A regional ambulance service wants first-aid supplies to reach a casualty before its crew does. It needs a medical delivery quadcopter drone that a dispatcher can send from an ambulance station. A bystander with no training then takes the supplies out and starts to help. The buyer is an operator who fits the aircraft out for that service, adds the ground radio and trains the crews. Their technicians must be able to reach the electronics and replace a bent or broken part with hand tools.

The aircraft lands on grass, gravel and road edges, and may touch down on one side first. The supplies are loose and vary from call to call; their container must be easy to wash and cheap to replace. It must stay shut and in place during flight. The aircraft must sense obstacles ahead, return if its radio link is lost, and have a battery disconnect that works by hand.

The maker is a small drone workshop with saws, drills, a mill, a lathe and printers. Its suppliers offer sheet metal, moulding, casting, composites, foam, circuit boards and coatings.

| Need | Target or limit |
|---|---|
| Payload, container included | 8 kg |
| Room for supplies | at least 6 litres |
| Mass without payload | at most 8 kg |
| Plan, propellers turning | within 1.2 × 1.2 m |
| Standing height | at most 750 mm |
| Ground clearance under the load | at least 150 mm |
| Hover time | 15 min with 1 kg, 5 min with 8 kg |
| Releasing the container | one thumb, at most 15 N, no tools |
| Weather | dry, dusty, to 40 °C; drizzle from above kept off the electronics |
| Volume | 10 a year |
| Parts and shop work | under $2,500 each |

**Design reasoning**

**Sixteen kilograms in a 1.2 metre square**

At the limits of the brief I lift 8 kg of aircraft and 8 kg of load: 157 N, or 39 N for each rotor in hover. I want about half as much again for gusts and climbing, so I aim for 60 N a rotor.

The square limits the propeller. With the motors 438 mm from the centre on the diagonals, a 17 inch propeller (432 mm) sweeps a width of 2 × (310 + 216) = 1,052 mm. It passes about 70 mm from the corners of the central cover, which stands higher than the blades. A 20 inch propeller would also fit the square on longer arms, and would hover on less power. But torque grows with diameter at equal thrust. My motor gives 0.89 N m continuously and 1.25 N m at its peak, where the 17 inch propeller makes 61 N. Hover at 39 N therefore takes 1.25 × 39/61 = 0.80 N m. The 20 inch propeller would take 0.94 N m, more than the motor can hold. So 17 inches it is, driven directly by a bought 5012 outrunner.

Four motors at their limit draw 6.2 kW. On six cells that is 280 A, beyond any plug I would ask a technician to pull by hand. On twelve cells, 44.4 V, it is 140 A, which an EC5 plug rated at 120 A, 150 A peak, takes briefly. The pack holds 8 Ah, or 355 Wh, and weighs 1.95 kg.

**Straight tube, flat sheet**

Ten aircraft a year won't pay for moulds or castings. Carbon tube would save weight, but it costs more and is harder to replace locally. I build the frame from square 6063-T6 tube, sawn and drilled in jigs, and from laser-cut sheet.

The arms are 25 mm tube with a 0.8 mm wall. At the outer hub bolt the lever to the motor is 438 − 104 = 334 mm, so 61 N gives 20.4 N m. The drilled section has a modulus of about 500 mm³, which makes 41 MPa. The tip bends 1.5 mm. A 20 mm tube would also be strong enough, but would bend twice as far, and I want a stiff mount under a spinning propeller.

The arms lie between two 1.5 mm plates of 6061-T6, which act as the flanges of a shallow beam. Bolts would crush so thin a tube, so every frame bolt runs in an aluminium sleeve. The sleeve enters through one wall, opened to 6.1 mm, and seats on the other.

An arm alone would give the motor a seat only 25 mm wide. Two short cross stubs widen it, so that four M4 bolts hold the motor plate on an 80 mm circle. Foam caps on the stubs soften a bump.

**Legs that go round the box**

The load belongs under the middle, where it changes the balance least. The legs start inside the hub's 212 mm width and have to pass a lid 307 mm wide over its skirt. At 27 degrees from upright they clear the lid's upper edge by about 2 mm; at 25 degrees, from the same start, they would cut into it. Crossbars tie each pair of legs and carry the box.

I budget 6.3 kg for the aircraft itself, but the brief allows 8. For a bad landing I put three times the full 16 kg on one foot: 3 × 16 × 9.81 = 471 N, so 235 N a leg. If I ignore the crossbar, the lever from the foot's middle to the lower of the two bolts at the leg's top is 210 mm. That gives 49 N m and about 100 MPa, where 6063-T6 yields at about 170. The foot is foam, routed from block, with a 20 mm square skid let into its top to spread the load along 360 mm.

The battery lies in a folded sheet bay between the hub and the box. The bay's sides take the outer arm bolts and the leg bolts, so they also brace the legs.

**A box a stranger can take out**

Straps would hold anything, but a stranger has to understand them. A purpose-made container would need a mould or a long print. A household polypropylene tub of 7 litres with a snap-on lid washes easily and costs little, so I shape the frame around it.

The tub slides out forwards over the crossbars and a runner between them, guided by a rail on each side. A folded strip on each rail laps the lid with a 1.2 mm gap, so the lid can't come off in flight. Behind the tub is a stop. In front of its near rib stand two sprung barbs that overlap the rib by 5.7 mm, far more than the box can rise. They yield when the tub is pushed in. A thumb on the tab below the near crossbar lowers them. The spring gives 38 N at 20 mm from the pivot and the thumb acts at about 120 mm, so the tab needs 6 N at first and 8 to 9 N at the end. If the thumb lets go, the barbs catch the far rib while the tub's rear is still under the strips.

**Power and wiring**

Speed controllers on the arms would sit in the propellers' wash, but also in the drizzle, with long supply leads. I screw them to the upper hub plate, which becomes their heat sink. Only three motor leads run through each arm, and the grommets pass their connectors, so a motor can be changed without cutting wire.

A power board above the plate carries the 100 A fuse, a current sensor behind it and a socket for each controller. The flight controller sits on damping foam above it, and the compass on its own deck, away from the battery leads. An ultrasonic sensor looks forward from the mouth of the bay. The battery plug under the hub is the disconnect.

The cover is printed in PETG with a 1.2 mm skin. It presses a foam gasket onto a printed band round the hub. The hub stays open below for cooling.

**Putting it together**

Each arm is riveted to the lower plate, which holds it square until the upper plate is bolted on. Then come the bay sides, legs, tray, crossbars, runner, rails and feet. The motors follow, with their leads drawn through the arms, then the electronics and the cover. The catch is pinned in after the box, and the propellers go on last. In service, four screws free the cover and expose the motors' connectors and the signal plugs.

**Against the brief**

- Payload, 8 kg: to be tested. Four rotors at 61 N give 244 N, 1.64 times the weight with an aircraft of 7.2 kg.
- Room: met, about 284 × 205 × 131 mm = 7.6 litres inside, where 6 are asked.
- Mass: to be weighed with the parachute; I budgeted 6.3 kg without it, but the parts as drawn, with bolts, covers and wires, add up to about 7.2 kg, which leaves 0.8 kg for the parachute; at 8 kg, thrust would be 244/157 = 1.55 times the loaded weight.
- Plan: met, 1,052 mm each way of the 1,200 allowed.
- Height: to be checked with the parachute. Without it the aircraft stands 666 mm high, which leaves 84 mm above the cover.
- Clearance: met, about 192 mm under the box stop's rivets, and 177 mm under the tab while it is pressed, against a limit of 150.
- Hover: missed with 1 kg, to be tested with 8 kg. I estimate 19 minutes with 1 kg and seven with 8 kg, for an aircraft of 6.3 kg. At 8 kg, parachute included, it would hover six minutes with 8 kg but only 19 × (7.3/9)^1.5 = 14 with 1 kg. So before release it must lose weight until a timed hover lasts 15, by the same sum at about 7.5 kg. Which parts can give up that half kilogram has to be worked out; the model that follows doesn't have the saving yet.
- Release: met, about 9 N of the permitted 15 at most by calculation. The lid then snaps off by hand, at about 20 N for each of its four beads.
- Use by an untrained bystander: not shown. The tab needs a label, which isn't drawn yet, and people new to it must try it. The flight controller has to disarm on landing, so that nobody reaches in under turning propellers; that is to be proved first.
- Container: washable, as a household tub; that it stays shut and in place in flight is to be tested.
- Repair with hand tools: met, but the arms, stubs, runner, strips, box stop and skid cleats are riveted, so they need a hand drill and a riveter.
- Dispatch from a station, landing on grass, gravel and road edges, also on one side first, obstacle sensing and return on a lost link: to be tested.
- Battery disconnect: met, one plug.
- Weather: to be tested. Spray from below can reach the hub, and the motors are open, to dust as well. Hover at 16 kg takes 0.80 N m of the 0.89 N m they can hold continuously, so their temperature has to be measured in air at 40 °C.
- Volume: met; nothing the shop makes needs a mould.
- Cost: not costed; parts and shop hours, parachute included, have to be priced against the $2,500 before release. Stock tube, cut sheet, printed covers and the household tub serve it; the parachute, a costly bought part, works against it.

Some weak spots stay open. Thrust with 8 kg is modest, and on a nearly empty pack falls to about 1.5 times the weight for an aircraft of 6.3 kg, or 1.5 × 14.3/16 = 1.34 times for one of 8 kg. That is below the half as much again I aim for, so I must find the charge at which it has to be back on the ground. The motor's peak torque may come out low, so it goes on a thrust stand first. Full power exceeds the fuse's rating and is for short bursts only. A fuse that opens in flight drops the aircraft, so the power board has a current sensor, and I set the flight controller to bring the draw below 100 A by it in time. The motors' continuous 0.89 N m still makes 61 × 0.89/1.25 = 43 N a rotor, enough to hover. A full box slammed home at 1 m/s brings 4 J and may bend its stop slightly, so the stop needs a buffer or thicker sheet, still to be drawn. And with four rotors, losing one loses the aircraft. Up to 16 kg would then fall on whoever is below, so it must carry a parachute that opens by itself and stops the other rotors, and below the parachute's opening height, which has to be tested, it may only fly over ground clear of people. That need is missed so far. I still have to work out a pack that fits the 84 mm above the cover, a mount that leads the opening pull into the hub and not into the printed cover, lines that stay clear of the propellers, and the link that stops the motors. The model that follows doesn't have the parachute yet, and I won't release the aircraft without it.

design.py (build123d, millimetres) builds the pieces and their assembly, and ends with product, the parts list, where each made piece names the folder of its shop programs. Its other words: bodies: what moves as one, the first standing still; joins: how the copies of a body hold; joints: a tree, each at 0 in the pose drawn; after: joints that move first; holds_by: the pair that keeps a setting, or hand, or load; flexible: thin and springy; stops: copies that meet at the end of a range; springs: their two ends; cables: drawn only; order: each copy with the way it comes from, and how far; show: about six seconds of the product at work; set: formed after fitting; comes_out: pulls right out; bends: pressed aside as the other moves; carries: the load of its use; yearly: how many are made in a year; spec: the ratings, loads, sizes and flows of such a product; drives: what moves each axis; tools: tool points with their payload; balances: it walks, flies, swims or balances. Part 1 of 3:

FILE: design.py
"""Medical delivery quadcopter: an X frame of square tube on two A-frames, with a first-aid box that slides out."""

from math import asin, atan2, copysign, cos, degrees, hypot, pi, radians, sin, sqrt, tan
from typing import NamedTuple

from build123d import *


# Stock
TUBE, SMALL_TUBE, TUBE_R = 25, 20, 1
WALL = 0.8  # of both square tubes
PLATE, SHEET, SIDE_SHEET = 1.5, 1.5, 2  # hub plates, bent pieces, the bay's sides; a bend's inside radius is the thickness
SLEEVE_D, SLEEVE_WALL, SLEEVE_HOLE = 6, 0.8, 6.1  # a crush sleeve goes in through one wall of its tube and seats on the other
SLEEVE_PINCH = 0.2  # its end lies so far inside the tube's face; were it proud, the bolt would still grip the seat's wall
M3_HOLE, M4_HOLE, RIVET_HOLE, M3_SINK = 3.4, 4.5, 3.3, 6.8
CLINCH = {3: (4.2, 6.3, 1.5), 4: (5.4, 7.9, 2)}  # self-clinching nuts: shank, body, height
GROMMET, WIDE_GROMMET, GROMMET_LIP = (10, 13, 16), (18, 22, 27), 1.5  # bore, hole, outside; the smaller passes a bullet beside two leads
STANDOFF_L, FLANGE, SPRING_WASHER_T = 12, (9.4, 0.8), 0.5  # FLANGE: of the M4 bolts and nuts, in place of washers

# Hub
HUB_Z = 556  # underside of the lower plate
HUB_W, HUB_R = 212, 10
HUB_L, NOSE_ANGLE = 300, 20  # from nose to nose
PLATE_INSET = 4
HUB_FLOOR = HUB_Z + PLATE
ARM_Z = HUB_FLOOR + TUBE / 2
HUB_TOP = HUB_FLOOR + TUBE + PLATE
LOWER_WINDOWS = [(0, 74, 58), (0, -76, 62), (60, 0, 50), (-60, 0, 50), (46, -104, 20)]  # x, y, diameter
UPPER_WINDOWS = [(0, 38, 22), (0, -38, 22), (38, 0, 22), (-38, 0, 22), (22, 98, 24), (-22, 98, 24), (24, 122, 16), (-24, 122, 16)]

# Band, gasket and housing
SKIN = 1.2
BAND_INSET, BAND_H, BAND_LEDGE, BAND_T, BAND_LUG, BAND_PLAY = 2, 30, 8, 2, 12, 0.8
HOUSING_POSTS = [(x, y) for x in (-90, 90) for y in (-45, 45)]  # clamp the band and carry the housing
GASKET_T, GASKET_GAP, GASKET_INSET, GASKET_W = 3, 2, 2.5, 5
HOUSING_Z = HUB_Z + BAND_H + GASKET_GAP
HOUSING_H, HOUSING_EDGE, HOUSING_RIM, BOSS_D, BOSS_RIB = 78, 1.5, 6, 11, 2.4
POST_L, SHORT_POST_L, TALL_POST_L, POST_AF, POST_STUD = 35, 20, 60, 5.5, 6
DECK_T, DECK_W, DECK_L = 2, 54, 104

# Arms
ARM_ANGLES = {"front left": 225, "front right": 315, "rear right": 45, "rear left": 135}
MOTOR_R, ARM_OVERHANG = 438, 50
ARM_ROOT, ARM_BOLTS = 13, (24, 104)  # the arms meet in a cross between the plates
ARM_RIVETS = (44, 130)  # locate each arm on the lower plate, and hold it until the hub is bolted
ARM_LEAD_R = 88  # the motor's leads rise from each arm through the upper plate
ARM_TIP = MOTOR_R + ARM_OVERHANG
STUB_END = 84
PAD, PAD_L, PAD_CAP, PAD_R = 33, 32, 4, 2
PAD_POCKET_R = 3.5  # the foam gives at the tube's corners
CLEAT_LEG, CLEAT_H, CLEAT_RIVET = 20, 18, 13
SEAT, SEAT_T, SEAT_R, SEAT_BOLT_R = 72, 3, 6, 40
SEAT_WAIST, SEAT_SCALLOP = 23, 20  # the plate's sides are cut away under the motor: from its middle, radius
SEAT_BORE, LEAD_R, LEAD_HOLE = 9, 20, 17  # room for the shaft's end and for the leads' grommet

# Motor: 5012 size outrunner, 12 slots and 14 magnets; four M3 on a 25 mm circle below, two M3 12 mm apart above
MOTOR_D, MOTOR_H, MOTOR_PCD, PROP_PITCH = 58.5, 31, 25, 12
BASE_D, BASE_T, BASE_HUB, BASE_TUBE, BASE_H, SPOKE = 56, 3, (31, 6), 15, 21, 8
BELL_Z, BELL_SHOULDER, BELL_CROWN, BELL_BOSS = 4.5, 24.5, 28.5, 20
BELL_RINGS, BELL_GROOVE = (9, 20), (1, 0.4)  # round the bell: heights; width, depth
SHAFT_D, PILOT_D, PILOT_L = 5, 4, 4
BEARING_D, BEARING_W, BEARING_RING, BEARING_Z = 11, 5, 6.9, (2, 16)  # 685ZZ
SLOTS, CORE_D, CORE_Z, CORE_H, YOKE_D, TOOTH, SHOE = 12, 50, 8.5, 12, 27, 4, 2
COIL_R, COIL_W, COIL_H = (14.5, 22.5), 7.2, 16
POLES, MAGNET_T, MAGNET_H, AIR_GAP = 14, 1.5, 13, 0.4
MAGNET_GAP, MAGNET_BED = 3, 0.3  # between two magnets, and the adhesive left in it
MAGNET_Z = CORE_Z + (CORE_H - MAGNET_H) / 2
FLUX_RING_BORE = CORE_D + 2 * (AIR_GAP + MAGNET_T)
FLUX_RING_TOP, FLUX_RING_LIP = 23.5, 1  # the steel ring is thin above and below the magnets
CLIP_T, CLIP_GROOVE = 0.7, 4

# Propeller, 17 x 5.8 inch
PROP_HUB, PROP_T, CAP_D, CAP_T = 22, 4.5, 20, 2
BLADE = [(8, 13, 0, 3.6, 0), (15, 19, 3, 4, 0.3), (24, 23, 13, 4, 1.8), (36, 32, 21, 3.6, 4.4), (52, 40, 22, 3.2, 6.4),
         (75, 43, 17, 2.9, 6.5), (110, 40, 12.5, 2.5, 6), (150, 33, 9, 2, 5.5), (185, 25, 7, 1.6, 5.5),
         (206, 17, 6.5, 1.3, 5.8), (216, 7, 6, 0.9, 6.2)]  # radius, chord, angle, thickness, rise
PROP_ANGLES = {"front left": 0, "front right": -20, "rear right": 92, "rear left": 88}
SENSE = {"front left": 1, "front right": -1, "rear right": 1, "rear left": -1}  # 1: anticlockwise from above

# Legs
SPLAY, LEG_X = 27, 70  # from upright; the leg's middle under the hub
FRAME_Y = 100  # the two A-frames stand one behind the other
FOOT_W, FOOT_H, FOOT_R = 80, 62, 4
FOOT_L = 360
SOLE_SLOT, SOLE_X, SOLE_Y = (20, 156, 54), 24, 84  # slots lighten the foam, which is denser than packing foam
CROSSBAR_Z, CROSSBAR_L, CROSSBAR_Y = 208, 520, FRAME_Y - TUBE
RAIL_DOWN, RAIL_L = 244, 240
LEG_BOLTS = (30, 80)  # down the leg
FOOT_CLEAT_W, FOOT_CLEAT_L, FOOT_CLEAT_H, FOOT_BOLT_H, FOOT_RIVETS = 20, 36, 19, 11, (14, 28)
TIE_W, TIE_T, TIE_Y, TIE_TAIL = 4.8, 1.2, 168, 52
WAIST, WAIST_D = 3, 14  # each tie lies in a waist of the foam: depth, cutter


def leg_x(z):
    """Middle of a leg at the height z."""
    return LEG_X + (HUB_Z - z) * tan(radians(SPLAY))


def down_leg(z):
    """How far down a leg the height z lies."""
    return (HUB_Z - z) / cos(radians(SPLAY))


LEG_L = down_leg(FOOT_H)
FOOT_X = leg_x(FOOT_H + FOOT_BOLT_H)

# Battery bay
BAY_H, BAY_L, CHEEK = 80, 236, 14.5  # CHEEK: the flat of the stiffener at each end of a side
BAY_FLANGE_L, BAY_FLANGE, RELIEF = 170, 19, 2
BAY_BOLT = ARM_BOLTS[1] / sqrt(2)  # the outer arm bolts carry the sides, in x and in y
TRAY_Z = HUB_Z - BAY_H - SHEET
TRAY_W, TRAY_L, TRAY_TONGUE, TRAY_LIP = 234, 216, 182, 8
TRAY_WALL_H, TRAY_WALL_TOP, TRAY_WALL_FOOT = 80, 110, 6
TRAY_SCREW_X, TRAY_SCREW_Y, TRAY_WINDOW, TRAY_VENT = 110, 73, (56, 112), (40, 72)  # vents: diameter, pitch
TRAY_SLACK = 1.5  # slots take up the scatter of the sides' bends
WALL_Y, BRACE_X = TRAY_L / 2, 42  # two cleats tie the far wall to the hub, so that the legs don't sway
BATTERY, BATTERY_R, MAT_T = (77, 193, 66), 5, 2
BATTERY_Z = TRAY_Z + SHEET + MAT_T
STRAP_W, STRAP_T, STRAP_Y = 20, 1.5, 38

# Box: a moulded household tub with a rolled rim and a snap-on lid, the same either way round
BOX_W, BOX_H, BOX_DRAFT, BOX_FOOT_R = 295, 140, 3.5, 6  # BOX_W: the wall at the mouth
BOX_D, BOX_R, BOX_WALL = 216, 24, 1.3
RIM_W, RIM_H, RIM_R = 4.5, 8, 1.2  # under the lid's skirt
RIB_H, RIB_T, RIB_X, RIB_Y, RIB_L = 8, 2, 131, 43, 172  # it stands on two ribs along its sides and two across
BOX_Z = CROSSBAR_Z + TUBE / 2
LID_WALL, LID_R, LID_ROOT_R, LID_PLAY, LID_LIP = 1.2, 2.4, 1, 0.3, (2, 1.5)
LID_TIERS = [(-RIM_W - LID_PLAY - LID_WALL, 16), (3, 10), (10, 6)]  # inside the box's mouth by, height
LID_Z = BOX_Z + BOX_H + LID_WALL - LID_TIERS[0][1]
BEAD_LAP, BEAD_L, BEAD_X = 0.6, 30, 95  # four beads in the skirt snap under the rim, and let go at about 20 N each
STOP_T, STOP_W, STOP_H = 2, 90, 48
STOP_FOOT, STOP_TOP = 6, 40  # the upright tapers: height of its straight foot, width at its top
STOP_RIVETS = [(x, 8) for x in (-36, -12, 12, 36)]  # from the crossbar's middle; close to its outer wall, which takes their pull
RUNNER_W, RUNNER_H, RUNNER_TAB, RUNNER_RIVET = 42, 13, 20, (10, 14)  # bears the box's cross ribs; rivets: aside, down
STRIP_L, STRIP_LIP, STRIP_GAP, STRIP_RIVETS = 170, 6.5, 1.2, (-70, 0, 70)  # a strip on each rail laps the lid and holds the box down
STRIP_WINDOW = (14, 62)
BOX_TRAVEL, LID_TRAVEL = 260, 60

# Box catch: a sprung lever under the runner, with a thumb tab under the near crossbar
# Its two barbs stand before the box's near rib. They yield to a box that is pushed in, and stop one that is drawn out at its far rib, before it can tip.
# The rib presses the blades against the crossbar; its push passes the pivot at 11 degrees, well inside the angle of friction.
CATCH_T, CATCH_PLAY, CATCH_TAB, CATCH_TAIL = 2, 0.5, (44, 18), 26  # CATCH_TAB: width, reach beyond the crossbar
CATCH_SIDE, CATCH_EAR, CATCH_WINDOW = (60, 8), 6, (24, 52)  # CATCH_SIDE: reach before the pivot, least flat
BLADE_W, BLADE_H, BARB_ANGLE, BARB_L = 24, 19, 60, 16
PIVOT_Y, PIVOT_DOWN, PIN_D, PIN_HOLE, PIN_HEAD, E_CLIP = 24, 7, 4, 4.1, (7, 1.5), (3.2, 7, 0.6)
SPRING_ARM, SPRING_D, SPRING_WIRE, SPRING_COILS, SPRING_FREE = 20, 8, 1.2, 12, 31.5  # 38 N fitted: 11 N at the barbs, 6 at the tab
SPRING_L, PIVOT_H = TUBE - SHEET, CATCH_T + TUBE - PIVOT_DOWN
CATCH_Z = BOX_Z - TUBE - CATCH_T
HEEL_H, PEG_L = 10, 10  # a heel at the lever's tail meets the runner's sides at the end of the tab's travel; two pegs guide the spring
HEEL_EDGE = (PIVOT_H - HEEL_H, CATCH_TAIL + 2 * CATCH_T)
CATCH_SWING = round(degrees(atan2(*HEEL_EDGE) - asin((RUNNER_H - PIVOT_DOWN) / hypot(*HEEL_EDGE))), 1)

# Electrics
BOARD_T, BOARD_FLAT, BOARD_W, BOARD_L, BOARD_TAB = 2, 40, 92, 104, 46
BOARD_HOLES, BOARD_HOLE = [(x, y) for x in (-17, 17) for y in (-46, 46)], 3.2
BOARD_Z = HUB_TOP - PLATE + STANDOFF_L
BOARD_TOP = BOARD_Z + BOARD_T
XT60, XT60_NOSE, XT60_PLUG, XT60_PITCH, XT60_R = (15.5, 9.8, 8.2), 7.4, 16, 7.2, 31.5  # XT60PW; its pins' radius
XT60_BACK, XT60_HOLE = 1.9, 2.7  # the housing behind the pins, and their holes
FUSE, FUSE_TAB, FUSE_PITCH = (12, 16, 8), (41, 0.8), 30  # MIDI: body; length and thickness of its strip; between its M5 holes
TERMINAL, TERMINAL_X, TERMINAL_Y = (9.4, 9.4, 8), 8, -24  # M5 press-fit terminals
TERMINALS = [(TERMINAL_X, TERMINAL_Y), (-TERMINAL_X, TERMINAL_Y), (TERMINAL_X, TERMINAL_Y + FUSE_PITCH)]  # plus, minus, and plus after the fuse
TERMINAL_PITCH, TERMINAL_HOLE, TERMINAL_PIN = 2.54, 1.5, (1.12, 3.5)  # four rows of four square pins, whose corners bite into the plating
LUG_W, LUG_T, LUG_L, LUG_BARREL = 12, 1.5, 22, (7, 11)
LUG_SLEEVE, LUG_LAP = 0.5, 8  # heat-shrink over each lug's barrel: wall, lap on the lead
TERMINAL_TOP, LUG_AXIS = BOARD_TOP + TERMINAL[2], 3.7
GH_SOCKET, GH_PLUG, GH_IN, GH_Y = (10.8, 4, 4.3), (8.5, 7, 3), 2.5, 49  # JST GH
CURRENT_SENSOR, CURRENT_SENSOR_Y = (14, 22, 7), 24  # on the board, between the fuse's outlet and the arm sockets
EC5, EC5_PIN, EC5_PITCH, EC5_Y = (21, 10, 28), (5, 9), 10.9, -122
EC5_BARREL, EC5_PLAY, EC5_R = (7.8, 10), 0.1, 1.5  # each socket lies deep in a barrel, round for plus and square for minus
INLET, INLET_NOSE, INLET_SCREW_X = (44, 14, 18), 6, 17
ESC, ESC_R, ESC_SCREW, ESC_EAR = (22, 55, 10), 70, 31, (8, 1.5)  # one between each two arms on the upper plate, which is their heat sink
ESC_AXIS, ESC_INPUT, ESC_BEND = 6.5, 4.5, 11.5  # its leads: height, the supply pair's from the middle, room for a bend
BULLET, BULLET_H = (5.4, 22), 29  # the phase connectors stand upright in a loop of slack, under the housing
CONTROLLER, DAMPER, ESC_PORT_Y, END_PORT_X = (44, 84.8, 12.4), (38, 72, 4), 35, 13
DECK_Z = BOARD_TOP + SHORT_POST_L
PORT_Z = DECK_Z + DECK_T + DAMPER[2] + CONTROLLER[2] / 2
RECEIVER, RADIO, RADIO_AT, RADIO_PORT, AERIAL = (26, 47, 15), (26, 53, 14), (46, -106), (-12, 8), (7, 48)  # along the near nose
GPS_D, GPS_H, GPS_Y, GPS_Z = 50, 14, 98, HUB_TOP + TALL_POST_L  # on a deck of its own, far from the battery's leads
GPS_POSTS = [(y, GPS_Y + x) for x, y in BOARD_HOLES]
SONAR, SONAR_EYE, SONAR_EYE_X, SONAR_SCREW_X = (48, 12, 22), (16, 10), 13, 18
SONAR_X, SONAR_Z = -53, 508  # upright beside the battery, in the dark of the bay's mouth, looking forward
SONAR_LEAD = [(-44, -110), (0, -95)]  # grommets in the lower and in the upper plate
BUZZER_D, BUZZER_H, BUZZER_X = 23, 10, 46
BUTTON_AT, BUTTON_HOLE, LAMP_AT, LAMP_HOLE = (24, 122), 7.2, (-24, 122), 5.1  # under the far nose
SIGNAL_Y = 120  # grommets in both hub plates
CHARGE_PLUG, CHARGE_PLUG_AT, CHARGE_PLUG_TILT = (17, 9, 24), (-19, -122, 431), 25  # EC3
BALANCE_PLUG, BALANCE_PLUG_AT = (8, 17, 5), (78, -120, 486)  # JST PHD
PLUG_GRIP = 0.04
MAIN_WIRE, ARM_WIRE, CHARGE_WIRE, SIGNAL_WIRE = 6.5, 3.5, 3, 1.1  # silicone wire of 8, 14, 16 and 26 AWG
BATTERY_LEAD = (60, -66, 502)  # the main leads, in black sleeves, leave the pack's side and swing round to the plug, 130 mm in all
LANE = 6.4  # wires pass an arm's sleeves so far from its middle


def on_arm(r, angle):
    return r * cos(radians(angle)), r * sin(radians(angle))


ARM_BOLT_SPOTS = [on_arm(r, a) for a in ARM_ANGLES.values() for r in ARM_BOLTS]
INLET_SCREWS = [(s * INLET_SCREW_X, EC5_Y) for s in (1, -1)]
ARM_RIVET_SPOTS = [[on_arm(r, a) for r in ARM_RIVETS] for a in ARM_ANGLES.values()]
SECTORS = [Rot(0, 0, a - 45) for a in ARM_ANGLES.values()]
ESC_SCREWS = [tuple((sector * Pos(ESC_R, s * ESC_SCREW)).position)[:2] for sector in SECTORS for s in (1, -1)]
ARM_LEADS = [on_arm(ARM_LEAD_R, a) for a in ARM_ANGLES.values()]
UPPER_GROMMETS = [(0, EC5_Y), (0, SIGNAL_Y)]
UP, DOWN = (Align.CENTER, Align.CENTER, Align.MIN), (Align.CENTER, Align.CENTER, Align.MAX)
FORWARD, BACKWARD = (Align.CENTER, Align.MIN, Align.CENTER), (Align.CENTER, Align.MAX, Align.CENTER)


# Tubes

class Bore(NamedTuple):
    at: tuple
    along: tuple
    d: float
    depth: float


def sleeved(along, *spots, size=TUBE):
    """Bolt holes through a tube at spots on its middle; the first wall is opened up for the sleeve."""
    return [Bore(tuple(Vector(spot) - Vector(along) * size / 2), along, d, depth) for spot in spots for d, depth in ((M4_HOLE, size), (SLEEVE_HOLE, WALL))]


ARM_BORES = [*sleeved((0, 0, -1), *((r, 0, 0) for r in (*ARM_BOLTS, MOTOR_R - SEAT_BOLT_R, MOTOR_R + SEAT_BOLT_R))),
             *(Bore((r, 0, TUBE / 2), (0, 0, -1), GROMMET[1], WALL) for r in (ARM_LEAD_R, MOTOR_R - LEAD_R)),
             *(Bore((r, 0, -TUBE / 2), (0, 0, 1), RIVET_HOLE, WALL) for r in ARM_RIVETS),
             *(Bore((MOTOR_R + TUBE / 2 + CLEAT_RIVET, s * TUBE / 2, 0), (0, -s, 0), RIVET_HOLE, WALL) for s in (1, -1))]
STUB_BORES = [*sleeved((0, 0, -1), (SEAT_BOLT_R, 0, 0)), Bore((TUBE / 2 + CLEAT_RIVET, -TUBE / 2, 0), (0, 1, 0), RIVET_HOLE, WALL)]
LEG_BORES = [*sleeved((-1, 0, 0), *((0, 0, -u) for u in LEG_BOLTS)), *sleeved((1, 0, 0), (0, 0, -RAIL_DOWN)),
             *sleeved((0, -1, 0), *((0, 0, -down_leg(z)) for z in (CROSSBAR_Z, FOOT_H + FOOT_BOLT_H)))]
CROSSBAR_BORES = [*sleeved((0, 1, 0), *((s * leg_x(CROSSBAR_Z), 0, 0) for s in (1, -1))),
                  *(Bore((s * RUNNER_RIVET[0], TUBE / 2, TUBE / 2 - RUNNER_RIVET[1]), (0, -1, 0), RIVET_HOLE, WALL) for s in (1, -1)),
                  *(Bore((x, -y, -TUBE / 2), (0, 0, 1), RIVET_HOLE, WALL) for x, y in STOP_RIVETS)]  # the stop's holes drain the near bar
RAIL_BORES = [*sleeved((-1, 0, 0), *((0, s * FRAME_Y, 0) for s in (1, -1)), size=SMALL_TUBE),
              *(Bore((SMALL_TUBE / 2, y, 0), (-1, 0, 0), RIVET_HOLE, WALL) for y in STRIP_RIVETS)]
SKID_BORES = [Bore((0, s * (FRAME_Y - TUBE / 2 - y), SMALL_TUBE / 2), (0, 0, -1), RIVET_HOLE, WALL) for s in (1, -1) for y in FOOT_RIVETS]


def tube_section(size, plane):
    with BuildSketch(plane) as section:
        RectangleRounded(size, size, TUBE_R)
        Rectangle(size - 2 * WALL, size - 2 * WALL, mode=Mode.SUBTRACT)
    return section.sketch


def drill(bores):
    for bore in bores:
        with Locations(Plane(bore.at, z_dir=bore.along)):
            Cylinder(bore.d / 2, bore.depth, align=UP, mode=Mode.SUBTRACT)


def make_arm():
    with BuildPart() as arm:
        extrude(tube_section(TUBE, Plane.YZ.offset(ARM_ROOT)), ARM_TIP - ARM_ROOT)
        drill(ARM_BORES)
    return arm.part


def make_stub():
    with BuildPart() as stub:
        extrude(tube_section(TUBE, Plane.YZ.offset(TUBE / 2)), STUB_END - TUBE / 2)
        drill(STUB_BORES)
    return stub.part


def make_leg():
    with BuildPart() as leg:
        extrude(tube_section(TUBE, Plane.XY.offset(TUBE)), -LEG_L - 2 * TUBE)
        level = (sin(radians(SPLAY)), 0, cos(radians(SPLAY)))
        split(bisect_by=Plane((0, 0, 0), z_dir=level), keep=Keep.BOTTOM)
        split(bisect_by=Plane((0, 0, -LEG_L), z_dir=level), keep=Keep.TOP)
        drill(LEG_BORES)
    return leg.part


def make_crossbar():
    with BuildPart() as bar:
        extrude(tube_section(TUBE, Plane.YZ), CROSSBAR_L / 2 + TUBE, both=True)
        for s in (1, -1):
            split(bisect_by=Plane((s * CROSSBAR_L / 2, 0, 0), z_dir=(s * cos(radians(SPLAY)), 0, sin(radians(SPLAY)))), keep=Keep.BOTTOM)
        drill(CROSSBAR_BORES)
    return bar.part


def make_rail():
    with BuildPart() as rail:
        extrude(tube_section(SMALL_TUBE, Plane.XZ), RAIL_L / 2, both=True)
        drill(RAIL_BORES)
    return rail.part


def make_skid():
    with BuildPart() as skid:
        extrude(tube_section(SMALL_TUBE, Plane.XZ), FOOT_L / 2, both=True)
        drill(SKID_BORES)
    return skid.part


def ring(outside, bore, height, z=0):
    with BuildPart() as piece:
        with BuildSketch(Plane.XY.offset(z)):
            Circle(outside / 2)
            Circle(bore / 2, mode=Mode.SUBTRACT)
        extrude(amount=height)
    return piece.part


def make_sleeve():
    return ring(SLEEVE_D, SLEEVE_D - 2 * SLEEVE_WALL, TUBE - WALL - SLEEVE_PINCH)


def make_short_sleeve():
    return ring(SLEEVE_D, SLEEVE_D - 2 * SLEEVE_WALL, SMALL_TUBE - WALL - SLEEVE_PINCH)


# Flat pieces

def hub_outline(inset, plane=Plane.XY):
    """The hub's six-sided plan, with a nose at each end."""
    half, nose = HUB_W / 2 - inset, HUB_L / 2 - inset / cos(radians(NOSE_ANGLE))
    corner = nose - half * tan(radians(NOSE_ANGLE))
    with BuildSketch(plane) as plan:
        Polygon((0, -nose), (half, -corner), (half, corner), (0, nose), (-half, corner), (-half, -corner), align=None)
        fillet(plan.vertices(), max(HUB_R - inset, 2))
    return plan.sketch


def holes(d, *spots):
    with Locations(*spots):
        Circle(d / 2, mode=Mode.SUBTRACT)


def make_lower_plate():
    with BuildPart() as plate:
        with BuildSketch():
            add(hub_outline(PLATE_INSET))
            holes(M4_HOLE, *ARM_BOLT_SPOTS)
            holes(CLINCH[3][0], *((s * BRACE_X, WALL_Y + CLEAT_RIVET) for s in (1, -1)))
            holes(RIVET_HOLE, *(spot for pair in ARM_RIVET_SPOTS for spot in pair))
            holes(M3_HOLE, *INLET_SCREWS)
            holes(GROMMET[1], SONAR_LEAD[0])
            holes(WIDE_GROMMET[1], (0, SIGNAL_Y))
            holes(BUTTON_HOLE, BUTTON_AT)
            holes(LAMP_HOLE, LAMP_AT)
            with Locations((0, EC5_Y)):
                RectangleRounded(EC5[0] + 0.6, EC5[1] + 0.6, EC5_R, mode=Mode.SUBTRACT)
            for x, y, d in LOWER_WINDOWS:
                holes(d, (x, y))
        extrude(amount=PLATE)
    return plate.part


def make_upper_plate():
    with BuildPart() as plate:
        with BuildSketch():
            add(hub_outline(PLATE_INSET))
            holes(M4_HOLE, *ARM_BOLT_SPOTS)
            holes(CLINCH[3][0], *GPS_POSTS, *HOUSING_POSTS, *BOARD_HOLES, *ESC_SCREWS)
            holes(GROMMET[1], *ARM_LEADS, SONAR_LEAD[1])
            holes(WIDE_GROMMET[1], *UPPER_GROMMETS)
            for x, y, d in UPPER_WINDOWS:
                holes(d, (x, y))
        extrude(amount=PLATE)
    return plate.part


MOTOR_SCREWS = [on_arm(MOTOR_PCD / 2, 45 + 90 * k) for k in range(4)]


def make_motor_plate():
    with BuildPart() as plate:
        with BuildSketch() as outline:
            Rectangle(SEAT, SEAT, rotation=45)
            holes(2 * SEAT_SCALLOP, *(on_arm(SEAT_WAIST + SEAT_SCALLOP, 45 + 90 * k) for k in range(4)))
            fillet(outline.vertices(), SEAT_R)
            holes(M4_HOLE, *(on_arm(SEAT_BOLT_R, 90 * k) for k in range(4)))
            holes(SEAT_BORE, (0, 0))
            holes(LEAD_HOLE, (-LEAD_R, 0))
        extrude(amount=SEAT_T)
        with Locations(Rot(180, 0, 0)), Locations(*MOTOR_SCREWS):
            CounterSinkHole(M3_HOLE / 2, M3_SINK / 2, SEAT_T, 90)
    return plate.part


PROP_SCREWS = [(s * PROP_PITCH / 2, 0) for s in (1, -1)]


def make_propeller_cap():
    with BuildPart() as cap:
        with BuildSketch():
            Circle(CAP_D / 2)
            holes(M3_HOLE, *PROP_SCREWS)
        extrude(amount=CAP_T)
    return cap.part


def make_deck():
    with BuildPart() as deck:
        with BuildSketch():
            RectangleRounded(DECK_W, DECK_L, 7)
            holes(M3_HOLE, *BOARD_HOLES)
        extrude(amount=DECK_T)
    return deck.part


def make_gasket():
    """Keeps drips and rattle out of the seam; the hub is open below, for cooling."""
    with BuildPart() as gasket:
        extrude(hub_outline(GASKET_INSET), GASKET_T)
        extrude(hub_outline(GASKET_INSET + GASKET_W), GASKET_T, mode=Mode.SUBTRACT)
    return gasket.part


def block(width, length, height, radius):
    with BuildPart() as piece:
        with BuildSketch():
            RectangleRounded(width, length, radius)
        extrude(amount=height)
    return piece.part


def make_damping_pad():
    return block(*DAMPER, 4)


def make_battery_mat():
    return block(BATTERY[0] - 4, BATTERY[1] - 4, MAT_T, 6)


# Bent pieces: each is a flat base and its flanges

class Flange(NamedTuple):
    at: tuple  # middle of the line where the bend starts
    heading: float
    angle: float  # positive folds up
    width: float
    face: Sketch  # the flat beyond the bend, x outward
    then: tuple = ()  # flanges on that flat


def tab(length, width, d=None, spots=(), radius=2):
    """A flat tab along +x with round outer corners and holes."""
    with BuildSketch() as flat:
        Rectangle(length, width, align=(Align.MIN, Align.CENTER))
        fillet(flat.vertices().group_by(Axis.X)[-1], radius)
        if spots:
            holes(d, *spots)
    return flat.sketch


def fold(flat, flanges, t):
    """Adds flanges to the flat that lies at the given place."""
    for flange in flanges:
        start = flat * Pos(*flange.at) * Rot(0, 0, flange.heading)
        hinge = Axis((0, 0, 2 * t), (0, -1, 0)) if flange.angle > 0 else Axis((0, 0, -t), (0, 1, 0))
        with BuildSketch(Plane.YZ, mode=Mode.PRIVATE) as edge:
            Rectangle(flange.width, t, align=(Align.CENTER, Align.MIN))
        revolve(start * edge.sketch, hinge.located(start), abs(flange.angle))
        beyond = start * Pos(hinge.position) * Rot(0, -flange.angle, 0) * Pos(-hinge.position)
        extrude(beyond * flange.face, t, dir=Plane(beyond).z_dir)
        fold(beyond, flange.then, t)


def folded(base, flanges, t=SHEET, bores=()):
    with BuildPart() as piece:
        extrude(base, t, dir=(0, 0, 1))
        fold(Pos(), flanges, t)
        drill(bores)
    return piece.part


CORNER = 2 * SHEET  # outside radius of a bend


def corner_cleat_blank():
    flat = tab(CLEAT_LEG - CORNER, CLEAT_H, RIVET_HOLE, [(CLEAT_RIVET - CORNER, 0)])
    return Pos(CORNER, 0) * flat, [Flange((CORNER, 0), 180, 90, CLEAT_H, flat)]


def make_corner_cleat():
    return folded(*corner_cleat_blank())


def foot_cleat_blank():
    base = tab(FOOT_CLEAT_L - CORNER, FOOT_CLEAT_W, RIVET_HOLE, [(x - CORNER, 0) for x in FOOT_RIVETS])
    upright = tab(FOOT_CLEAT_H - CORNER, FOOT_CLEAT_W, M4_HOLE, [(FOOT_BOLT_H - CORNER, 0)], 6)
    return Pos(CORNER, 0) * base, [Flange((CORNER, 0), 180, 90, FOOT_CLEAT_W, upright)]


def make_foot_cleat():
    return folded(*foot_cleat_blank())


def box_stop_blank():
    """Lies under the far crossbar; its upright leans with the box's wall."""
    lean = 90 - BOX_DRAFT
    heel = BOX_D / 2 - (BOX_H + TUBE + STOP_T) * tan(radians(BOX_DRAFT)) + STOP_T / sin(radians(lean)) - CROSSBAR_Y - 2 * STOP_T * tan(radians(lean / 2))
    with BuildSketch() as base:
        with Locations(Pos(0, heel) * Rot(0, 0, -90)):
            add(tab(heel + TUBE / 2, STOP_W, radius=5))
        holes(RIVET_HOLE, *STOP_RIVETS)
    with BuildSketch() as upright:
        side = [(0, STOP_W / 2), (STOP_FOOT, STOP_W / 2), (STOP_H, STOP_TOP / 2)]
        Polygon(*((x, -y) for x, y in side), *side[::-1], align=None)
        fillet(upright.vertices().group_by(Axis.X)[-1], 12)
    return base.sketch, [Flange((0, heel), 90, lean, STOP_W, upright.sketch)]


def make_box_stop():
    return folded(*box_stop_blank(), STOP_T)


def runner_blank():
    """A channel between the crossbars, drawn with its running face down."""
    width, length = RUNNER_W - 2 * CORNER, 2 * CROSSBAR_Y - TUBE - 2 * CORNER
    with BuildSketch() as web:
        Rectangle(width, length)
        holes(CLINCH[3][0], (0, -PIVOT_Y - SPRING_ARM))
    side = tab(RUNNER_H - CORNER, length - 2 * RELIEF)
    end = tab(RUNNER_TAB - CORNER, width - RELIEF, RIVET_HOLE, [(RUNNER_RIVET[1] - CORNER, s * RUNNER_RIVET[0]) for s in (1, -1)])
    return web.sketch, [*(Flange((s * width / 2, 0), 90 - 90 * s, 90, length - 2 * RELIEF, side) for s in (1, -1)),
                        *(Flange((0, s * length / 2), 90 * s, 90, width - RELIEF, end) for s in (1, -1))]


RUNNER_BORES = [Bore((RUNNER_W / 2, -PIVOT_Y, PIVOT_DOWN), (-1, 0, 0), PIN_HOLE, RUNNER_W)]
CATCH_W = RUNNER_W + 2 * (CATCH_PLAY + CATCH_T)
CATCH_BORES = [Bore((s * CATCH_W / 2, 0, PIVOT_H), (-s, 0, 0), PIN_HOLE, CATCH_T) for s in (1, -1)]


def make_runner():
    return folded(*runner_blank(), bores=RUNNER_BORES)


def catch_blank():
    """A channel round the runner, from under its pivot; forward of it the thumb tab."""
    corner, (reach, low) = 2 * CATCH_T, CATCH_SIDE
    half, tongue, ear = CATCH_W / 2 - corner, CATCH_TAB[0] / 2, PIVOT_H + CATCH_EAR - corner
    root = TUBE / 2 - CROSSBAR_Y - PIVOT_Y + CATCH_PLAY + corner
    tip, wing, neck = -CROSSBAR_Y - TUBE / 2 - PIVOT_Y - CATCH_TAB[1], tongue + RELIEF + BLADE_W, -reach - RELIEF
    with BuildSketch() as base:
        side = [(tongue, tip), (tongue, root), (wing, root), (wing, root + low), (tongue + RELIEF, neck), (half, neck), (half, CATCH_TAIL)]
        Polygon(*side, *((-x, y) for x, y in side[::-1]), align=None)
        fillet(base.vertices().group_by(Axis.Y)[0], 8)
        with Locations(*((s * (tongue + RELIEF / 2), root) for s in (1, -1))):
            SlotOverall(2 * RELIEF, RELIEF, rotation=90, mode=Mode.SUBTRACT)
        with Locations(*((s * half, neck + RELIEF / 2) for s in (1, -1))):
            SlotOverall(2 * RELIEF, RELIEF, mode=Mode.SUBTRACT)
        with Locations((0, -CATCH_WINDOW[1] / 2)):
            SlotOverall(*CATCH_WINDOW[::-1], rotation=90, mode=Mode.SUBTRACT)
        holes(CLINCH[3][0], (0, SPRING_ARM))
    middle = (CATCH_TAIL - reach) / 2
    with BuildSketch() as cheek:
        with Locations((0, -middle)):
            Polygon((0, -reach), (low, -reach), (ear, 1 - CATCH_EAR), (ear, CATCH_EAR - 1), (low, CATCH_TAIL), (0, CATCH_TAIL), align=None)
        fillet(cheek.vertices().filter_by(lambda v: v.X > 0), 3)
    with BuildSketch() as blade:
        Rectangle(BLADE_H, BLADE_W, align=(Align.MIN, Align.CENTER))
    barb = Flange((BLADE_H, 0), 0, BARB_ANGLE, BLADE_W, tab(BARB_L, BLADE_W))
    return base.sketch, [*(Flange((s * (wing - BLADE_W / 2), root), -90, 90, BLADE_W, blade.sketch, (barb,)) for s in (1, -1)),
                         Flange((half, middle), 0, 90, reach + CATCH_TAIL, cheek.sketch),
                         Flange((-half, middle), 180, 90, reach + CATCH_TAIL, cheek.sketch.mirror(Plane.XZ)),
                         Flange((0, CATCH_TAIL), 90, 90, 2 * half - RELIEF, tab(HEEL_H - corner, CATCH_W, radius=1))]


def make_catch():
    return folded(*catch_blank(), CATCH_T, CATCH_BORES)


def make_catch_spring():
    return ring(SPRING_D, SPRING_D - 2 * SPRING_WIRE, SPRING_L)


def strip_blank():
    """The web lies on a rail's outer face, between the legs: x up the legs from the rail's middle, z outward. Its lip is level."""
    bend = 90 - SPLAY
    lip_z = BOX_Z + BOX_H + LID_WALL + STRIP_GAP + TUBE / 2 * sin(radians(SPLAY))
    top = RAIL_DOWN - down_leg(lip_z) - SHEET * tan(radians(bend / 2))
    with BuildSketch() as web:
        with Locations(Pos(top, 0) * Rot(0, 0, 180)):
            add(tab(top + SMALL_TUBE / 2 - 2, STRIP_L, radius=4))
        holes(RIVET_HOLE, *((0, y) for y in STRIP_RIVETS))
        with Locations((top / 2, 0)), GridLocations(0, STRIP_WINDOW[1] + 14, 1, 2):
            SlotOverall(*STRIP_WINDOW[::-1], rotation=90, mode=Mode.SUBTRACT)
    return web.sketch, [Flange((top, 0), 0, -bend, STRIP_L, tab(STRIP_LIP, STRIP_L, radius=4))]


def make_strip():
    return folded(*strip_blank())


def bay_side_blank():
    """The web lies on the outer faces of two legs: x along the aircraft, y up the legs from their tops, z outward."""
    slope, depth, corner = radians(SPLAY), TUBE / 2 - SIDE_SHEET, 2 * SIDE_SHEET
    top, bottom = ((-drop - depth * sin(slope)) / cos(slope) for drop in (corner, BAY_H - corner))
    top_x, bottom_x = (LEG_X - u * sin(slope) + depth * cos(slope) for u in (top, bottom))
    low, half = bottom - 5, BAY_L / 2 - corner
    with BuildSketch() as web:
        with Locations((0, (top + low) / 2)):
            Rectangle(2 * half, top - low)
        with Locations((0, bottom)):
            Rectangle(BAY_FLANGE_L + 2 * RELIEF, bottom - low, align=(Align.CENTER, Align.MAX), mode=Mode.SUBTRACT)
        with Locations(*((s * (BAY_FLANGE_L + RELIEF) / 2, y) for s in (1, -1) for y in (top, bottom))):
            SlotOverall(3 * RELIEF, RELIEF, rotation=90, mode=Mode.SUBTRACT)
        holes(M4_HOLE, *((s * FRAME_Y, -u) for s in (1, -1) for u in LEG_BOLTS))
    with BuildSketch() as cheek:
        Polygon((0, (low - top) / 2), (CHEEK, (low - top) / 2), (CHEEK, (top - low) / 2 - CHEEK * tan(slope)), (0, (top - low) / 2), align=None)
        fillet(cheek.vertices().group_by(Axis.X)[-1], 2)
    hub_flange = tab(BAY_FLANGE, BAY_FLANGE_L, M4_HOLE, [(top_x - BAY_BOLT, s * BAY_BOLT) for s in (1, -1)], 5)
    tray_flange = tab(BAY_FLANGE, BAY_FLANGE_L, CLINCH[4][0], [(bottom_x - TRAY_SCREW_X, s * TRAY_SCREW_Y) for s in (1, -1)], 5)
    return web.sketch, [Flange((half, (top + low) / 2), 0, 90, top - low, cheek.sketch),
                        Flange((-half, (top + low) / 2), 180, 90, top - low, cheek.sketch.mirror(Plane.XZ)),
                        Flange((0, bottom), -90, -90 - SPLAY, BAY_FLANGE_L, tray_flange),
                        Flange((0, top), 90, SPLAY - 90, BAY_FLANGE_L, hub_flange)]


def make_bay_side():
    return folded(*bay_side_blank(), SIDE_SHEET)


TRAY_SCREWS = [(sx * TRAY_SCREW_X, sy * TRAY_SCREW_Y) for sx in (1, -1) for sy in (1, -1)]


def tray_blank():
    """The battery's floor, with a wall between the far legs, and at the open end a lip that carries the collision sensor."""
    half, height = TRAY_L / 2 - CORNER, TRAY_WALL_H - CORNER
    with BuildSketch() as floor:
        RectangleRounded(TRAY_W, BAY_FLANGE_L, 6)
        Rectangle(TRAY_TONGUE, 2 * half)
        fillet([v for v in floor.vertices() if abs(abs(v.X) - TRAY_TONGUE / 2) + abs(abs(v.Y) - BAY_FLANGE_L / 2) < 0.01], 2)
        with GridLocations(BATTERY[0] + TRAY_WINDOW[0], 0, 2, 1):
            RectangleRounded(*TRAY_WINDOW, 8, mode=Mode.SUBTRACT)
        with Locations(*TRAY_SCREWS):
            SlotOverall(M4_HOLE + TRAY_SLACK, M4_HOLE, mode=Mode.SUBTRACT)
        holes(TRAY_VENT[0], *((0, k * TRAY_VENT[1]) for k in (-1, 0, 1)))
    with BuildSketch() as wall:
        side = [(0, TRAY_TONGUE / 2), (TRAY_WALL_FOOT, TRAY_TONGUE / 2), (height, TRAY_WALL_TOP / 2)]
        Polygon(*((x, -y) for x, y in side), *side[::-1], align=None)
        fillet(wall.vertices().group_by(Axis.X)[-1], 3)
        holes(CLINCH[3][0], *((HUB_Z - CLEAT_RIVET - TRAY_Z - CORNER, s * BRACE_X) for s in (1, -1)))
    eye = SONAR_Z - TRAY_Z - CORNER
    with BuildSketch() as lip:
        add(tab(TRAY_LIP - CORNER, TRAY_TONGUE))
        with Locations((0, SONAR_X)):
            add(tab(eye + SONAR[0] / 2, SONAR[2], M3_HOLE, [(eye + s * SONAR_SCREW_X, 0) for s in (1, -1)], 3))
        fillet([v for v in lip.vertices() if abs(abs(v.Y - SONAR_X) - SONAR[2] / 2) + abs(v.X - TRAY_LIP + CORNER) < 0.01], 2)
    return floor.sketch, [Flange((0, -half), -90, 90, TRAY_TONGUE, lip.sketch), Flange((0, half), 90, 90, TRAY_TONGUE, wall.sketch)]


def make_tray():
    return folded(*tray_blank())


# Covers, box and foam

def make_band():
    """A cover only: it rests on its four lugs, clear of the plates and arms."""
    with BuildPart() as band:
        extrude(hub_outline(BAND_INSET), BAND_H)
        extrude(hub_outline(BAND_INSET + SKIN), BAND_H - BAND_T + BAND_PLAY, mode=Mode.SUBTRACT)
        extrude(hub_outline(BAND_INSET + BAND_LEDGE), BAND_H, mode=Mode.SUBTRACT)
        with BuildSketch(Plane.XY.offset(BAND_H - BAND_T)):
            with Locations(*((x * (1 + BAND_LUG / 4 / abs(x)), y) for x, y in HOUSING_POSTS)):
                SlotOverall(1.5 * BAND_LUG, BAND_LUG)
            holes(M3_HOLE, *HOUSING_POSTS)
        extrude(amount=BAND_T)
        with PolarLocations(HUB_L / 2, 4, 45):
            Box(HUB_L / 2, TUBE + 2 * BAND_PLAY, PLATE + TUBE + BAND_PLAY, align=UP, mode=Mode.SUBTRACT)
    return band.part


def make_housing():
    """Its bosses are ribbed to the side walls, which press the gasket down all round."""
    boss_z = 2 * POST_L - GASKET_GAP
    flare = HOUSING_RIM - SKIN
    with BuildPart() as housing:
        extrude(hub_outline(0), HOUSING_H)
        chamfer(housing.edges().group_by(Axis.Z)[-1], HOUSING_EDGE)
        extrude(hub_outline(HOUSING_RIM), SKIN, mode=Mode.SUBTRACT)
        room = [(HOUSING_RIM, SKIN), (SKIN, SKIN + 1.2 * flare), (SKIN, HOUSING_H - SKIN - HOUSING_EDGE), (SKIN + HOUSING_EDGE, HOUSING_H - SKIN)]
        loft([hub_outline(inset, Plane.XY.offset(z)) for inset, z in room], ruled=True, mode=Mode.SUBTRACT)
        for x, y in HOUSING_POSTS:
            with Locations(Pos(x, y, boss_z) * Rot(0, 0, 180 * (x < 0))):
                Cylinder(BOSS_D / 2, HOUSING_H - boss_z, align=UP)
                Box(HUB_W / 2 - abs(x) - SKIN / 2, BOSS_RIB, HOUSING_H - boss_z - SKIN, align=(Align.MIN, Align.CENTER, Align.MIN))
        with Locations(*((x, y, HOUSING_H) for x, y in HOUSING_POSTS)):
            CounterSinkHole(M3_HOLE / 2, M3_SINK / 2, HOUSING_H - boss_z, 90)
    return housing.part


def box_plan(inset, z):
    with BuildSketch(Plane.XY.offset(z)) as plan:
        RectangleRounded(BOX_W - 2 * inset, BOX_D - 2 * inset, BOX_R - inset)
    return plan.sketch


def level_edges(piece, z):
    return piece.edges().filter_by(lambda e: abs(e.bounding_box().min.Z - z) < 0.01 and abs(e.bounding_box().max.Z - z) < 0.01)


def box_body(wall=0.0):
    """The tub above its ribs; with wall, the room inside it."""
    with BuildPart() as body:
        extrude(box_plan(wall, BOX_H), RIB_H + wall - BOX_H, taper=BOX_DRAFT)
        fillet(level_edges(body, RIB_H + wall), BOX_FOOT_R - wall)
    return body.part


def make_box():
    with BuildPart() as box:
        extrude(box_plan(-RIM_W, BOX_H), -RIM_H)
        fillet(level_edges(box, BOX_H), RIM_R)
        extrude(box_plan(BOX_WALL - RIM_W, BOX_H - BOX_WALL), -RIM_H, mode=Mode.SUBTRACT)
        add(box_body())
        add(box_body(BOX_WALL), mode=Mode.SUBTRACT)
        with BuildSketch(*(Plane.YZ.offset(s * RIB_X) for s in (1, -1))):
            Polygon((RIB_H - RIB_L / 2, 0), (RIB_L / 2 - RIB_H, 0), (RIB_L / 2, RIB_H), (-RIB_L / 2, RIB_H), align=None)
        extrude(amount=RIB_T / 2, both=True)
        with GridLocations(0, 2 * RIB_Y, 1, 2):
            Box(2 * RIB_X, RIB_T, RIB_H, align=UP)
    return box.part


def lid_body(wall=0.0):
    """The lid's three tiers; with wall, the room under them."""
    with BuildPart() as body:
        levels = [0]
        for k, (inset, height) in enumerate(LID_TIERS):
            levels.append(levels[-1] + height - wall * (k == 0))
            extrude(box_plan(inset + wall, levels[-2]), levels[-1] - levels[-2], taper=BOX_DRAFT * (k > 0))
        for z in levels[1:]:
            shoulder = body.faces().filter_by(Plane.XY).filter_by(lambda f: abs(f.center().Z - z) < 0.01)[0]
            root = [e for w in shoulder.inner_wires() for e in w.edges()]
            fillet(shoulder.outer_wire().edges(), LID_R - wall)
            if root:
                shoulder = body.faces().filter_by(Plane.XY).filter_by(lambda f: abs(f.center().Z - z) < 0.01)[0]
                fillet(shoulder.inner_wires()[0].edges(), LID_ROOT_R + wall)
    return body.part


def make_lid():
    """A bead leads in at 20 degrees, and bears on the rim's edge at 45."""
    skirt, edge, proud = BOX_D / 2 + RIM_W + LID_PLAY, LID_TIERS[0][1] - LID_WALL - RIM_H, LID_PLAY + BEAD_LAP
    with BuildPart() as lid:
        add(lid_body())
        extrude(box_plan(LID_TIERS[0][0] - LID_LIP[0], 0), LID_LIP[1])
        add(lid_body(LID_WALL), mode=Mode.SUBTRACT)
        with BuildSketch(*(Plane.YZ.offset(s * BEAD_X) for s in (1, -1))):
            Polygon((skirt, edge + LID_PLAY), (skirt - proud, edge - BEAD_LAP), (skirt, edge - BEAD_LAP - proud / tan(radians(20))), align=None)
            mirror(about=Plane.YZ)
        extrude(amount=BEAD_L / 2, both=True)
    return lid.part


WAISTS = [(s * (FOOT_W / 2 - WAIST + WAIST_D / 2), s * k * TIE_Y) for s in (1, -1) for k in (-1, 0, 1)]


def make_foot():
    with BuildPart() as foot:
        Box(FOOT_W, FOOT_L, FOOT_H, align=UP)
        fillet(foot.edges().filter_by(Axis.Y).group_by(Axis.Z)[-1], FOOT_R)
        with Locations((0, 0, FOOT_H)):
            Box(SMALL_TUBE, FOOT_L, SMALL_TUBE, align=DOWN, mode=Mode.SUBTRACT)
        with BuildSketch():
            with GridLocations(2 * SOLE_X, 2 * SOLE_Y, 2, 2):
                SlotOverall(SOLE_SLOT[1], SOLE_SLOT[0], rotation=90)
        extrude(amount=SOLE_SLOT[2], mode=Mode.SUBTRACT)
        with Locations(*WAISTS):
            Cylinder(WAIST_D / 2, FOOT_H, align=UP, mode=Mode.SUBTRACT)
    return foot.part


def make_tip_pad():
    with BuildPart() as pad:
        add(block(PAD, PAD, PAD_L, PAD_R))
        with BuildSketch(Plane.XY.offset(PAD_CAP)):
            RectangleRounded(TUBE, TUBE, PAD_POCKET_R)
        extrude(amount=PAD_L - PAD_CAP, mode=Mode.SUBTRACT)
    return pad.part


# The bought motor and propeller

def make_motor_base():
    with BuildPart() as base:
        with BuildSketch():
            Circle(BASE_D / 2)
            Circle(BASE_D / 2 - BASE_T, mode=Mode.SUBTRACT)
            for angle in (45, -45):
                Rectangle(BASE_D - BASE_T, SPOKE, rotation=angle)
        extrude(amount=BASE_T)
        Cylinder(BASE_HUB[0] / 2, BASE_HUB[1], align=UP)
        Cylinder(BASE_TUBE / 2 + 1.5, CORE_Z, align=UP)
        Cylinder(BASE_TUBE / 2, BASE_H, align=UP)
        Cylinder(BEARING_D / 2 - 0.8, BASE_H, align=UP, mode=Mode.SUBTRACT)
        Cylinder(BEARING_D / 2, BEARING_Z[0] + BEARING_W, align=UP, mode=Mode.SUBTRACT)
        with Locations((0, 0, BEARING_Z[1])):
            Cylinder(BEARING_D / 2, BEARING_W, align=UP, mode=Mode.SUBTRACT)
        with Locations(*MOTOR_SCREWS):
            Cylinder(1.5, BASE_HUB[1], align=UP, mode=Mode.SUBTRACT)
    return base.part


def make_stator_core():
    with BuildPart() as core:
        with BuildSketch(Plane.XY.offset(CORE_Z)):
            Circle(CORE_D / 2)
            Circle(CORE_D / 2 - SHOE, mode=Mode.SUBTRACT)
            with PolarLocations(CORE_D / 2, SLOTS, 180 / SLOTS):
                Rectangle(3 * SHOE, 2, mode=Mode.SUBTRACT)
            with PolarLocations(YOKE_D / 2 - 1, SLOTS):
                Rectangle((CORE_D - YOKE_D) / 2, TOOTH, align=(Align.MIN, Align.CENTER))
            Circle(YOKE_D / 2)
            Circle(BASE_TUBE / 2, mode=Mode.SUBTRACT)
        extrude(amount=CORE_H)
    return core.part


WINDING_Z = CORE_Z + (CORE_H - COIL_H) / 2


def make_winding():
    with BuildPart() as winding:
        with BuildSketch(*(Plane(Rot(0, 0, 360 / SLOTS * k) * Plane.YZ.offset(COIL_R[0]).location) for k in range(SLOTS))):
            with Locations((0, CORE_Z + CORE_H / 2)):
                RectangleRounded(COIL_W, COIL_H, 2)
                Rectangle(TOOTH, CORE_H, mode=Mode.SUBTRACT)
        extrude(amount=COIL_R[1] - COIL_R[0])
        add(ring(2 * COIL_R[0] + 5, 2 * COIL_R[0] + 2, 1.2, WINDING_Z + 0.4))
    return winding.part


def make_outer_ring():
    return ring(BEARING_D, BEARING_RING + 0.2, BEARING_W)


def make_inner_ring():
    return ring(BEARING_RING, SHAFT_D, BEARING_W)


def make_bell():
    """The rotor's aluminium top; its spigot is bonded into the flux ring, down to the step."""
    rim, inside, spigot, step = MOTOR_D / 2, FLUX_RING_BORE / 2, MOTOR_D / 2 - FLUX_RING_LIP, MAGNET_Z + MAGNET_H
    with BuildPart() as bell:
        with BuildSketch(Plane.XZ):
            Polygon((inside, step), (spigot, step), (spigot, FLUX_RING_TOP), (rim, FLUX_RING_TOP),
                    (rim, BELL_SHOULDER), (rim - 1, BELL_SHOULDER + 1), (BELL_BOSS / 2, BELL_CROWN),
                    (BELL_BOSS / 2, MOTOR_H), (SHAFT_D / 2, MOTOR_H), (SHAFT_D / 2, BASE_H), (BEARING_RING / 2, BASE_H),
                    (BEARING_RING / 2, BASE_H + 1), (BELL_BOSS / 2, BASE_H + 1), (BELL_BOSS / 2, BELL_CROWN - 2),
                    (inside, BELL_SHOULDER - 1), align=None)
        revolve()
        with BuildSketch(Plane.XY.offset(BASE_H)):
            with PolarLocations(19.5, 6, 30):
                SlotOverall(14, 10, rotation=90)
        extrude(amount=MOTOR_H - BASE_H, mode=Mode.SUBTRACT)
        with Locations(*((x, y, MOTOR_H) for x, y in PROP_SCREWS)):
            Cylinder(1.5, 8, align=DOWN, mode=Mode.SUBTRACT)
    return bell.part


def make_flux_ring():
    """The bell's steel skirt, which carries the flux from each magnet to the next."""
    with BuildPart() as skirt:
        add(ring(MOTOR_D, MOTOR_D - 2 * FLUX_RING_LIP, FLUX_RING_TOP - BELL_Z, BELL_Z))
        add(ring(MOTOR_D, FLUX_RING_BORE, MAGNET_H, MAGNET_Z))
        for z in BELL_RINGS:
            add(ring(MOTOR_D + 1, MOTOR_D - 2 * BELL_GROOVE[1], BELL_GROOVE[0], z), mode=Mode.SUBTRACT)
    return skirt.part

def make_magnets():
    """Fourteen magnets in their bed of adhesive."""
    bore = CORE_D / 2 + AIR_GAP
    with BuildPart() as magnets:
        with BuildSketch(Plane.XY.offset(MAGNET_Z)):
            Circle(FLUX_RING_BORE / 2)
            Circle(bore, mode=Mode.SUBTRACT)
            with PolarLocations(bore, POLES):
                Rectangle(2 * (MAGNET_T - MAGNET_BED), MAGNET_GAP, mode=Mode.SUBTRACT)
        extrude(amount=MAGNET_H)
    return magnets.part


def make_motor_shaft():
    with BuildPart() as shaft:
        with Locations((0, 0, 0.4)):
            Cylinder(SHAFT_D / 2, MOTOR_H - 0.4, align=UP)
        with Locations((0, 0, MOTOR_H)):
            Cylinder(PILOT_D / 2, PILOT_L, align=UP)
        chamfer(shaft.edges().sort_by(Axis.Z)[-1], 0.4)
        add(ring(SHAFT_D + 1, CLIP_GROOVE, CLIP_T, BEARING_Z[0] - CLIP_T), mode=Mode.SUBTRACT)
    return shaft.part


def make_motor_clip():
    with BuildPart() as clip:
        add(ring(BEARING_RING, CLIP_GROOVE, CLIP_T, BEARING_Z[0] - CLIP_T))
        Box(BEARING_D, 3, BEARING_W, align=(Align.MIN, Align.CENTER, Align.MIN), mode=Mode.SUBTRACT)
    return clip.part


def aerofoil(radius, chord, angle, thickness, rise):
    """A blade's section; its leading edge lies toward +y. Camber and taper grow out of the root."""
    form = min((radius - BLADE[0][0]) / 40, 1)
    turns = [2 * pi * k / 16 for k in range(17)]
    points = [Vector(0, chord / 2 * cos(t), thickness / 2 * sin(t) * (1 + 0.4 * form * cos(t)) + 0.04 * form * chord * (sin(t) ** 2 - 0.5)) for t in turns]
    points = [p.rotate(Axis.X, angle) + Vector(radius, 0, PROP_T / 2 + rise) for p in points]
    return Face(Wire([Edge.make_spline(side, parameters=list(range(9))) for side in (points[:9], points[8:])]))


def make_propeller():
    with BuildPart() as propeller:
        blade = loft([aerofoil(*row) for row in BLADE])
        add(blade.rotate(Axis.Z, 180))
        Cylinder(PROP_HUB / 2, PROP_T, rotation=(0, 0, 90), align=UP)
        Cylinder(PILOT_D / 2 + 0.02, PROP_T, align=UP, mode=Mode.SUBTRACT)
        with Locations(*PROP_SCREWS):
            Cylinder(1.6, PROP_T, align=UP, mode=Mode.SUBTRACT)
    return propeller.part


def make_clockwise_propeller():
    with BuildPart() as propeller:
        add(mirror(make_propeller(), Plane.XZ, mode=Mode.PRIVATE))
    return propeller.part


# Bought electrics

def gh_port(*places):
    """A keyed JST GH socket in a face whose outward normal is the place's y."""
    with Locations(*places):
        Box(GH_PLUG[0], GH_IN, GH_PLUG[2], align=BACKWARD, mode=Mode.SUBTRACT)
        with Locations((0, 0, GH_PLUG[2] / 2)):
            Box(3, GH_IN, 0.8, align=BACKWARD, mode=Mode.SUBTRACT)


def make_signal_plug():
    with BuildPart() as plug:
        with Locations((0, -GH_IN, 0)):
            Box(GH_PLUG[0] + PLUG_GRIP, *GH_PLUG[1:], align=FORWARD)
            with Locations((0, 0, GH_PLUG[2] / 2)):
                Box(3, GH_PLUG[1], 0.8, align=FORWARD)
    return plug.part


def make_signal_socket():
    with BuildPart() as socket:
        Box(*GH_SOCKET, align=BACKWARD)
        gh_port(Pos())
    return socket.part


def xt_section(width, height):
    """The keyed outline of an XT plug across y: two corners are bevelled."""
    with BuildSketch(Plane.XZ) as section:
        Rectangle(width, height)
        chamfer(section.vertices().group_by(Axis.X)[-1], height / 4)
    return section.sketch


def xt_half(length, nose):
    """Half of an XT60 pair that ends at y = 0: a positive nose stands out, a negative one is a mouth."""
    grip = PLUG_GRIP * (nose > 0)
    with BuildPart() as half:
        Box(XT60[0], length, XT60[2], align=BACKWARD)
        extrude(xt_section(XT60[0] - 2 + grip, XT60[2] - 2 + grip), abs(nose), dir=(0, nose, 0), mode=Mode.ADD if nose > 0 else Mode.SUBTRACT)
    return half.part


def make_arm_socket():
    with BuildPart() as socket:
        add(xt_half(XT60[1], XT60_NOSE))
        with Locations((0, XT60_BACK - XT60[1], -XT60[2] / 2)), GridLocations(XT60_PITCH, 0, 2, 1):
            Cylinder(XT60_HOLE / 2 - 0.1, BOARD_T + 1, align=DOWN)
    return socket.part


def make_arm_plug():
    return xt_half(XT60_PLUG, -XT60_NOSE)


TERMINAL_PINS = [((i - 1.5) * TERMINAL_PITCH, (j - 1.5) * TERMINAL_PITCH) for i in range(4) for j in range(4)]


def make_board_terminal():
    with BuildPart() as terminal:
        Box(*TERMINAL, align=UP)
        with Locations(*TERMINAL_PINS):
            Box(TERMINAL_PIN[0], *TERMINAL_PIN, align=DOWN)
        with Locations((0, 0, TERMINAL[2])):
            Cylinder(2.5, TERMINAL[2] - 0.4, align=DOWN, mode=Mode.SUBTRACT)
    return terminal.part


def make_cable_lug():
    """Crimped on the lead, which leaves toward -y. Should it turn on its screw, only its sleeve meets the deck's post or the other lug."""
    with BuildPart() as lug:
        with BuildSketch():
            Circle(LUG_W / 2)
            Rectangle(LUG_BARREL[0], LUG_L - LUG_BARREL[1] + 2, align=(Align.CENTER, Align.MAX))
            holes(5.3, (0, 0))
        extrude(amount=LUG_T)
        with Locations(Plane.XZ.offset(LUG_L + LUG_LAP)), Locations((0, LUG_AXIS)):
            Cylinder(LUG_BARREL[0] / 2 + LUG_SLEEVE, LUG_BARREL[1] + LUG_LAP, align=DOWN)
    return lug.part


def make_board():
    shoulder = BOARD_FLAT * sqrt(2)
    with BuildPart() as board:
        with BuildSketch() as outline:
            Rectangle(2 * BOARD_FLAT, 2 * BOARD_FLAT, rotation=45)
            Rectangle(BOARD_W, 2 * shoulder - BOARD_TAB, mode=Mode.INTERSECT)
            Rectangle(BOARD_TAB, BOARD_L)
            fillet(outline.vertices(), 2)
            holes(BOARD_HOLE, *BOARD_HOLES)
            holes(TERMINAL_HOLE, *((x + u, y + v) for x, y in TERMINALS for u, v in TERMINAL_PINS))
            holes(XT60_HOLE, *(Rot(0, 0, a) * Pos(XT60_R, s * XT60_PITCH / 2) for a in ARM_ANGLES.values() for s in (1, -1)))
        extrude(amount=BOARD_T)
    return board.part


EC5_POLES = [(s * EC5_PITCH / 2, 0) for s in (1, -1)]


def ec5_key(across, z):
    """The two barrels: the square one can't enter the round one's hole."""
    with BuildSketch(Plane.XY.offset(z)) as key:
        with Locations(EC5_POLES[0]):
            Circle(across / 2)
        with Locations(EC5_POLES[1]):
            RectangleRounded(across, across, 1)
    return key.sketch
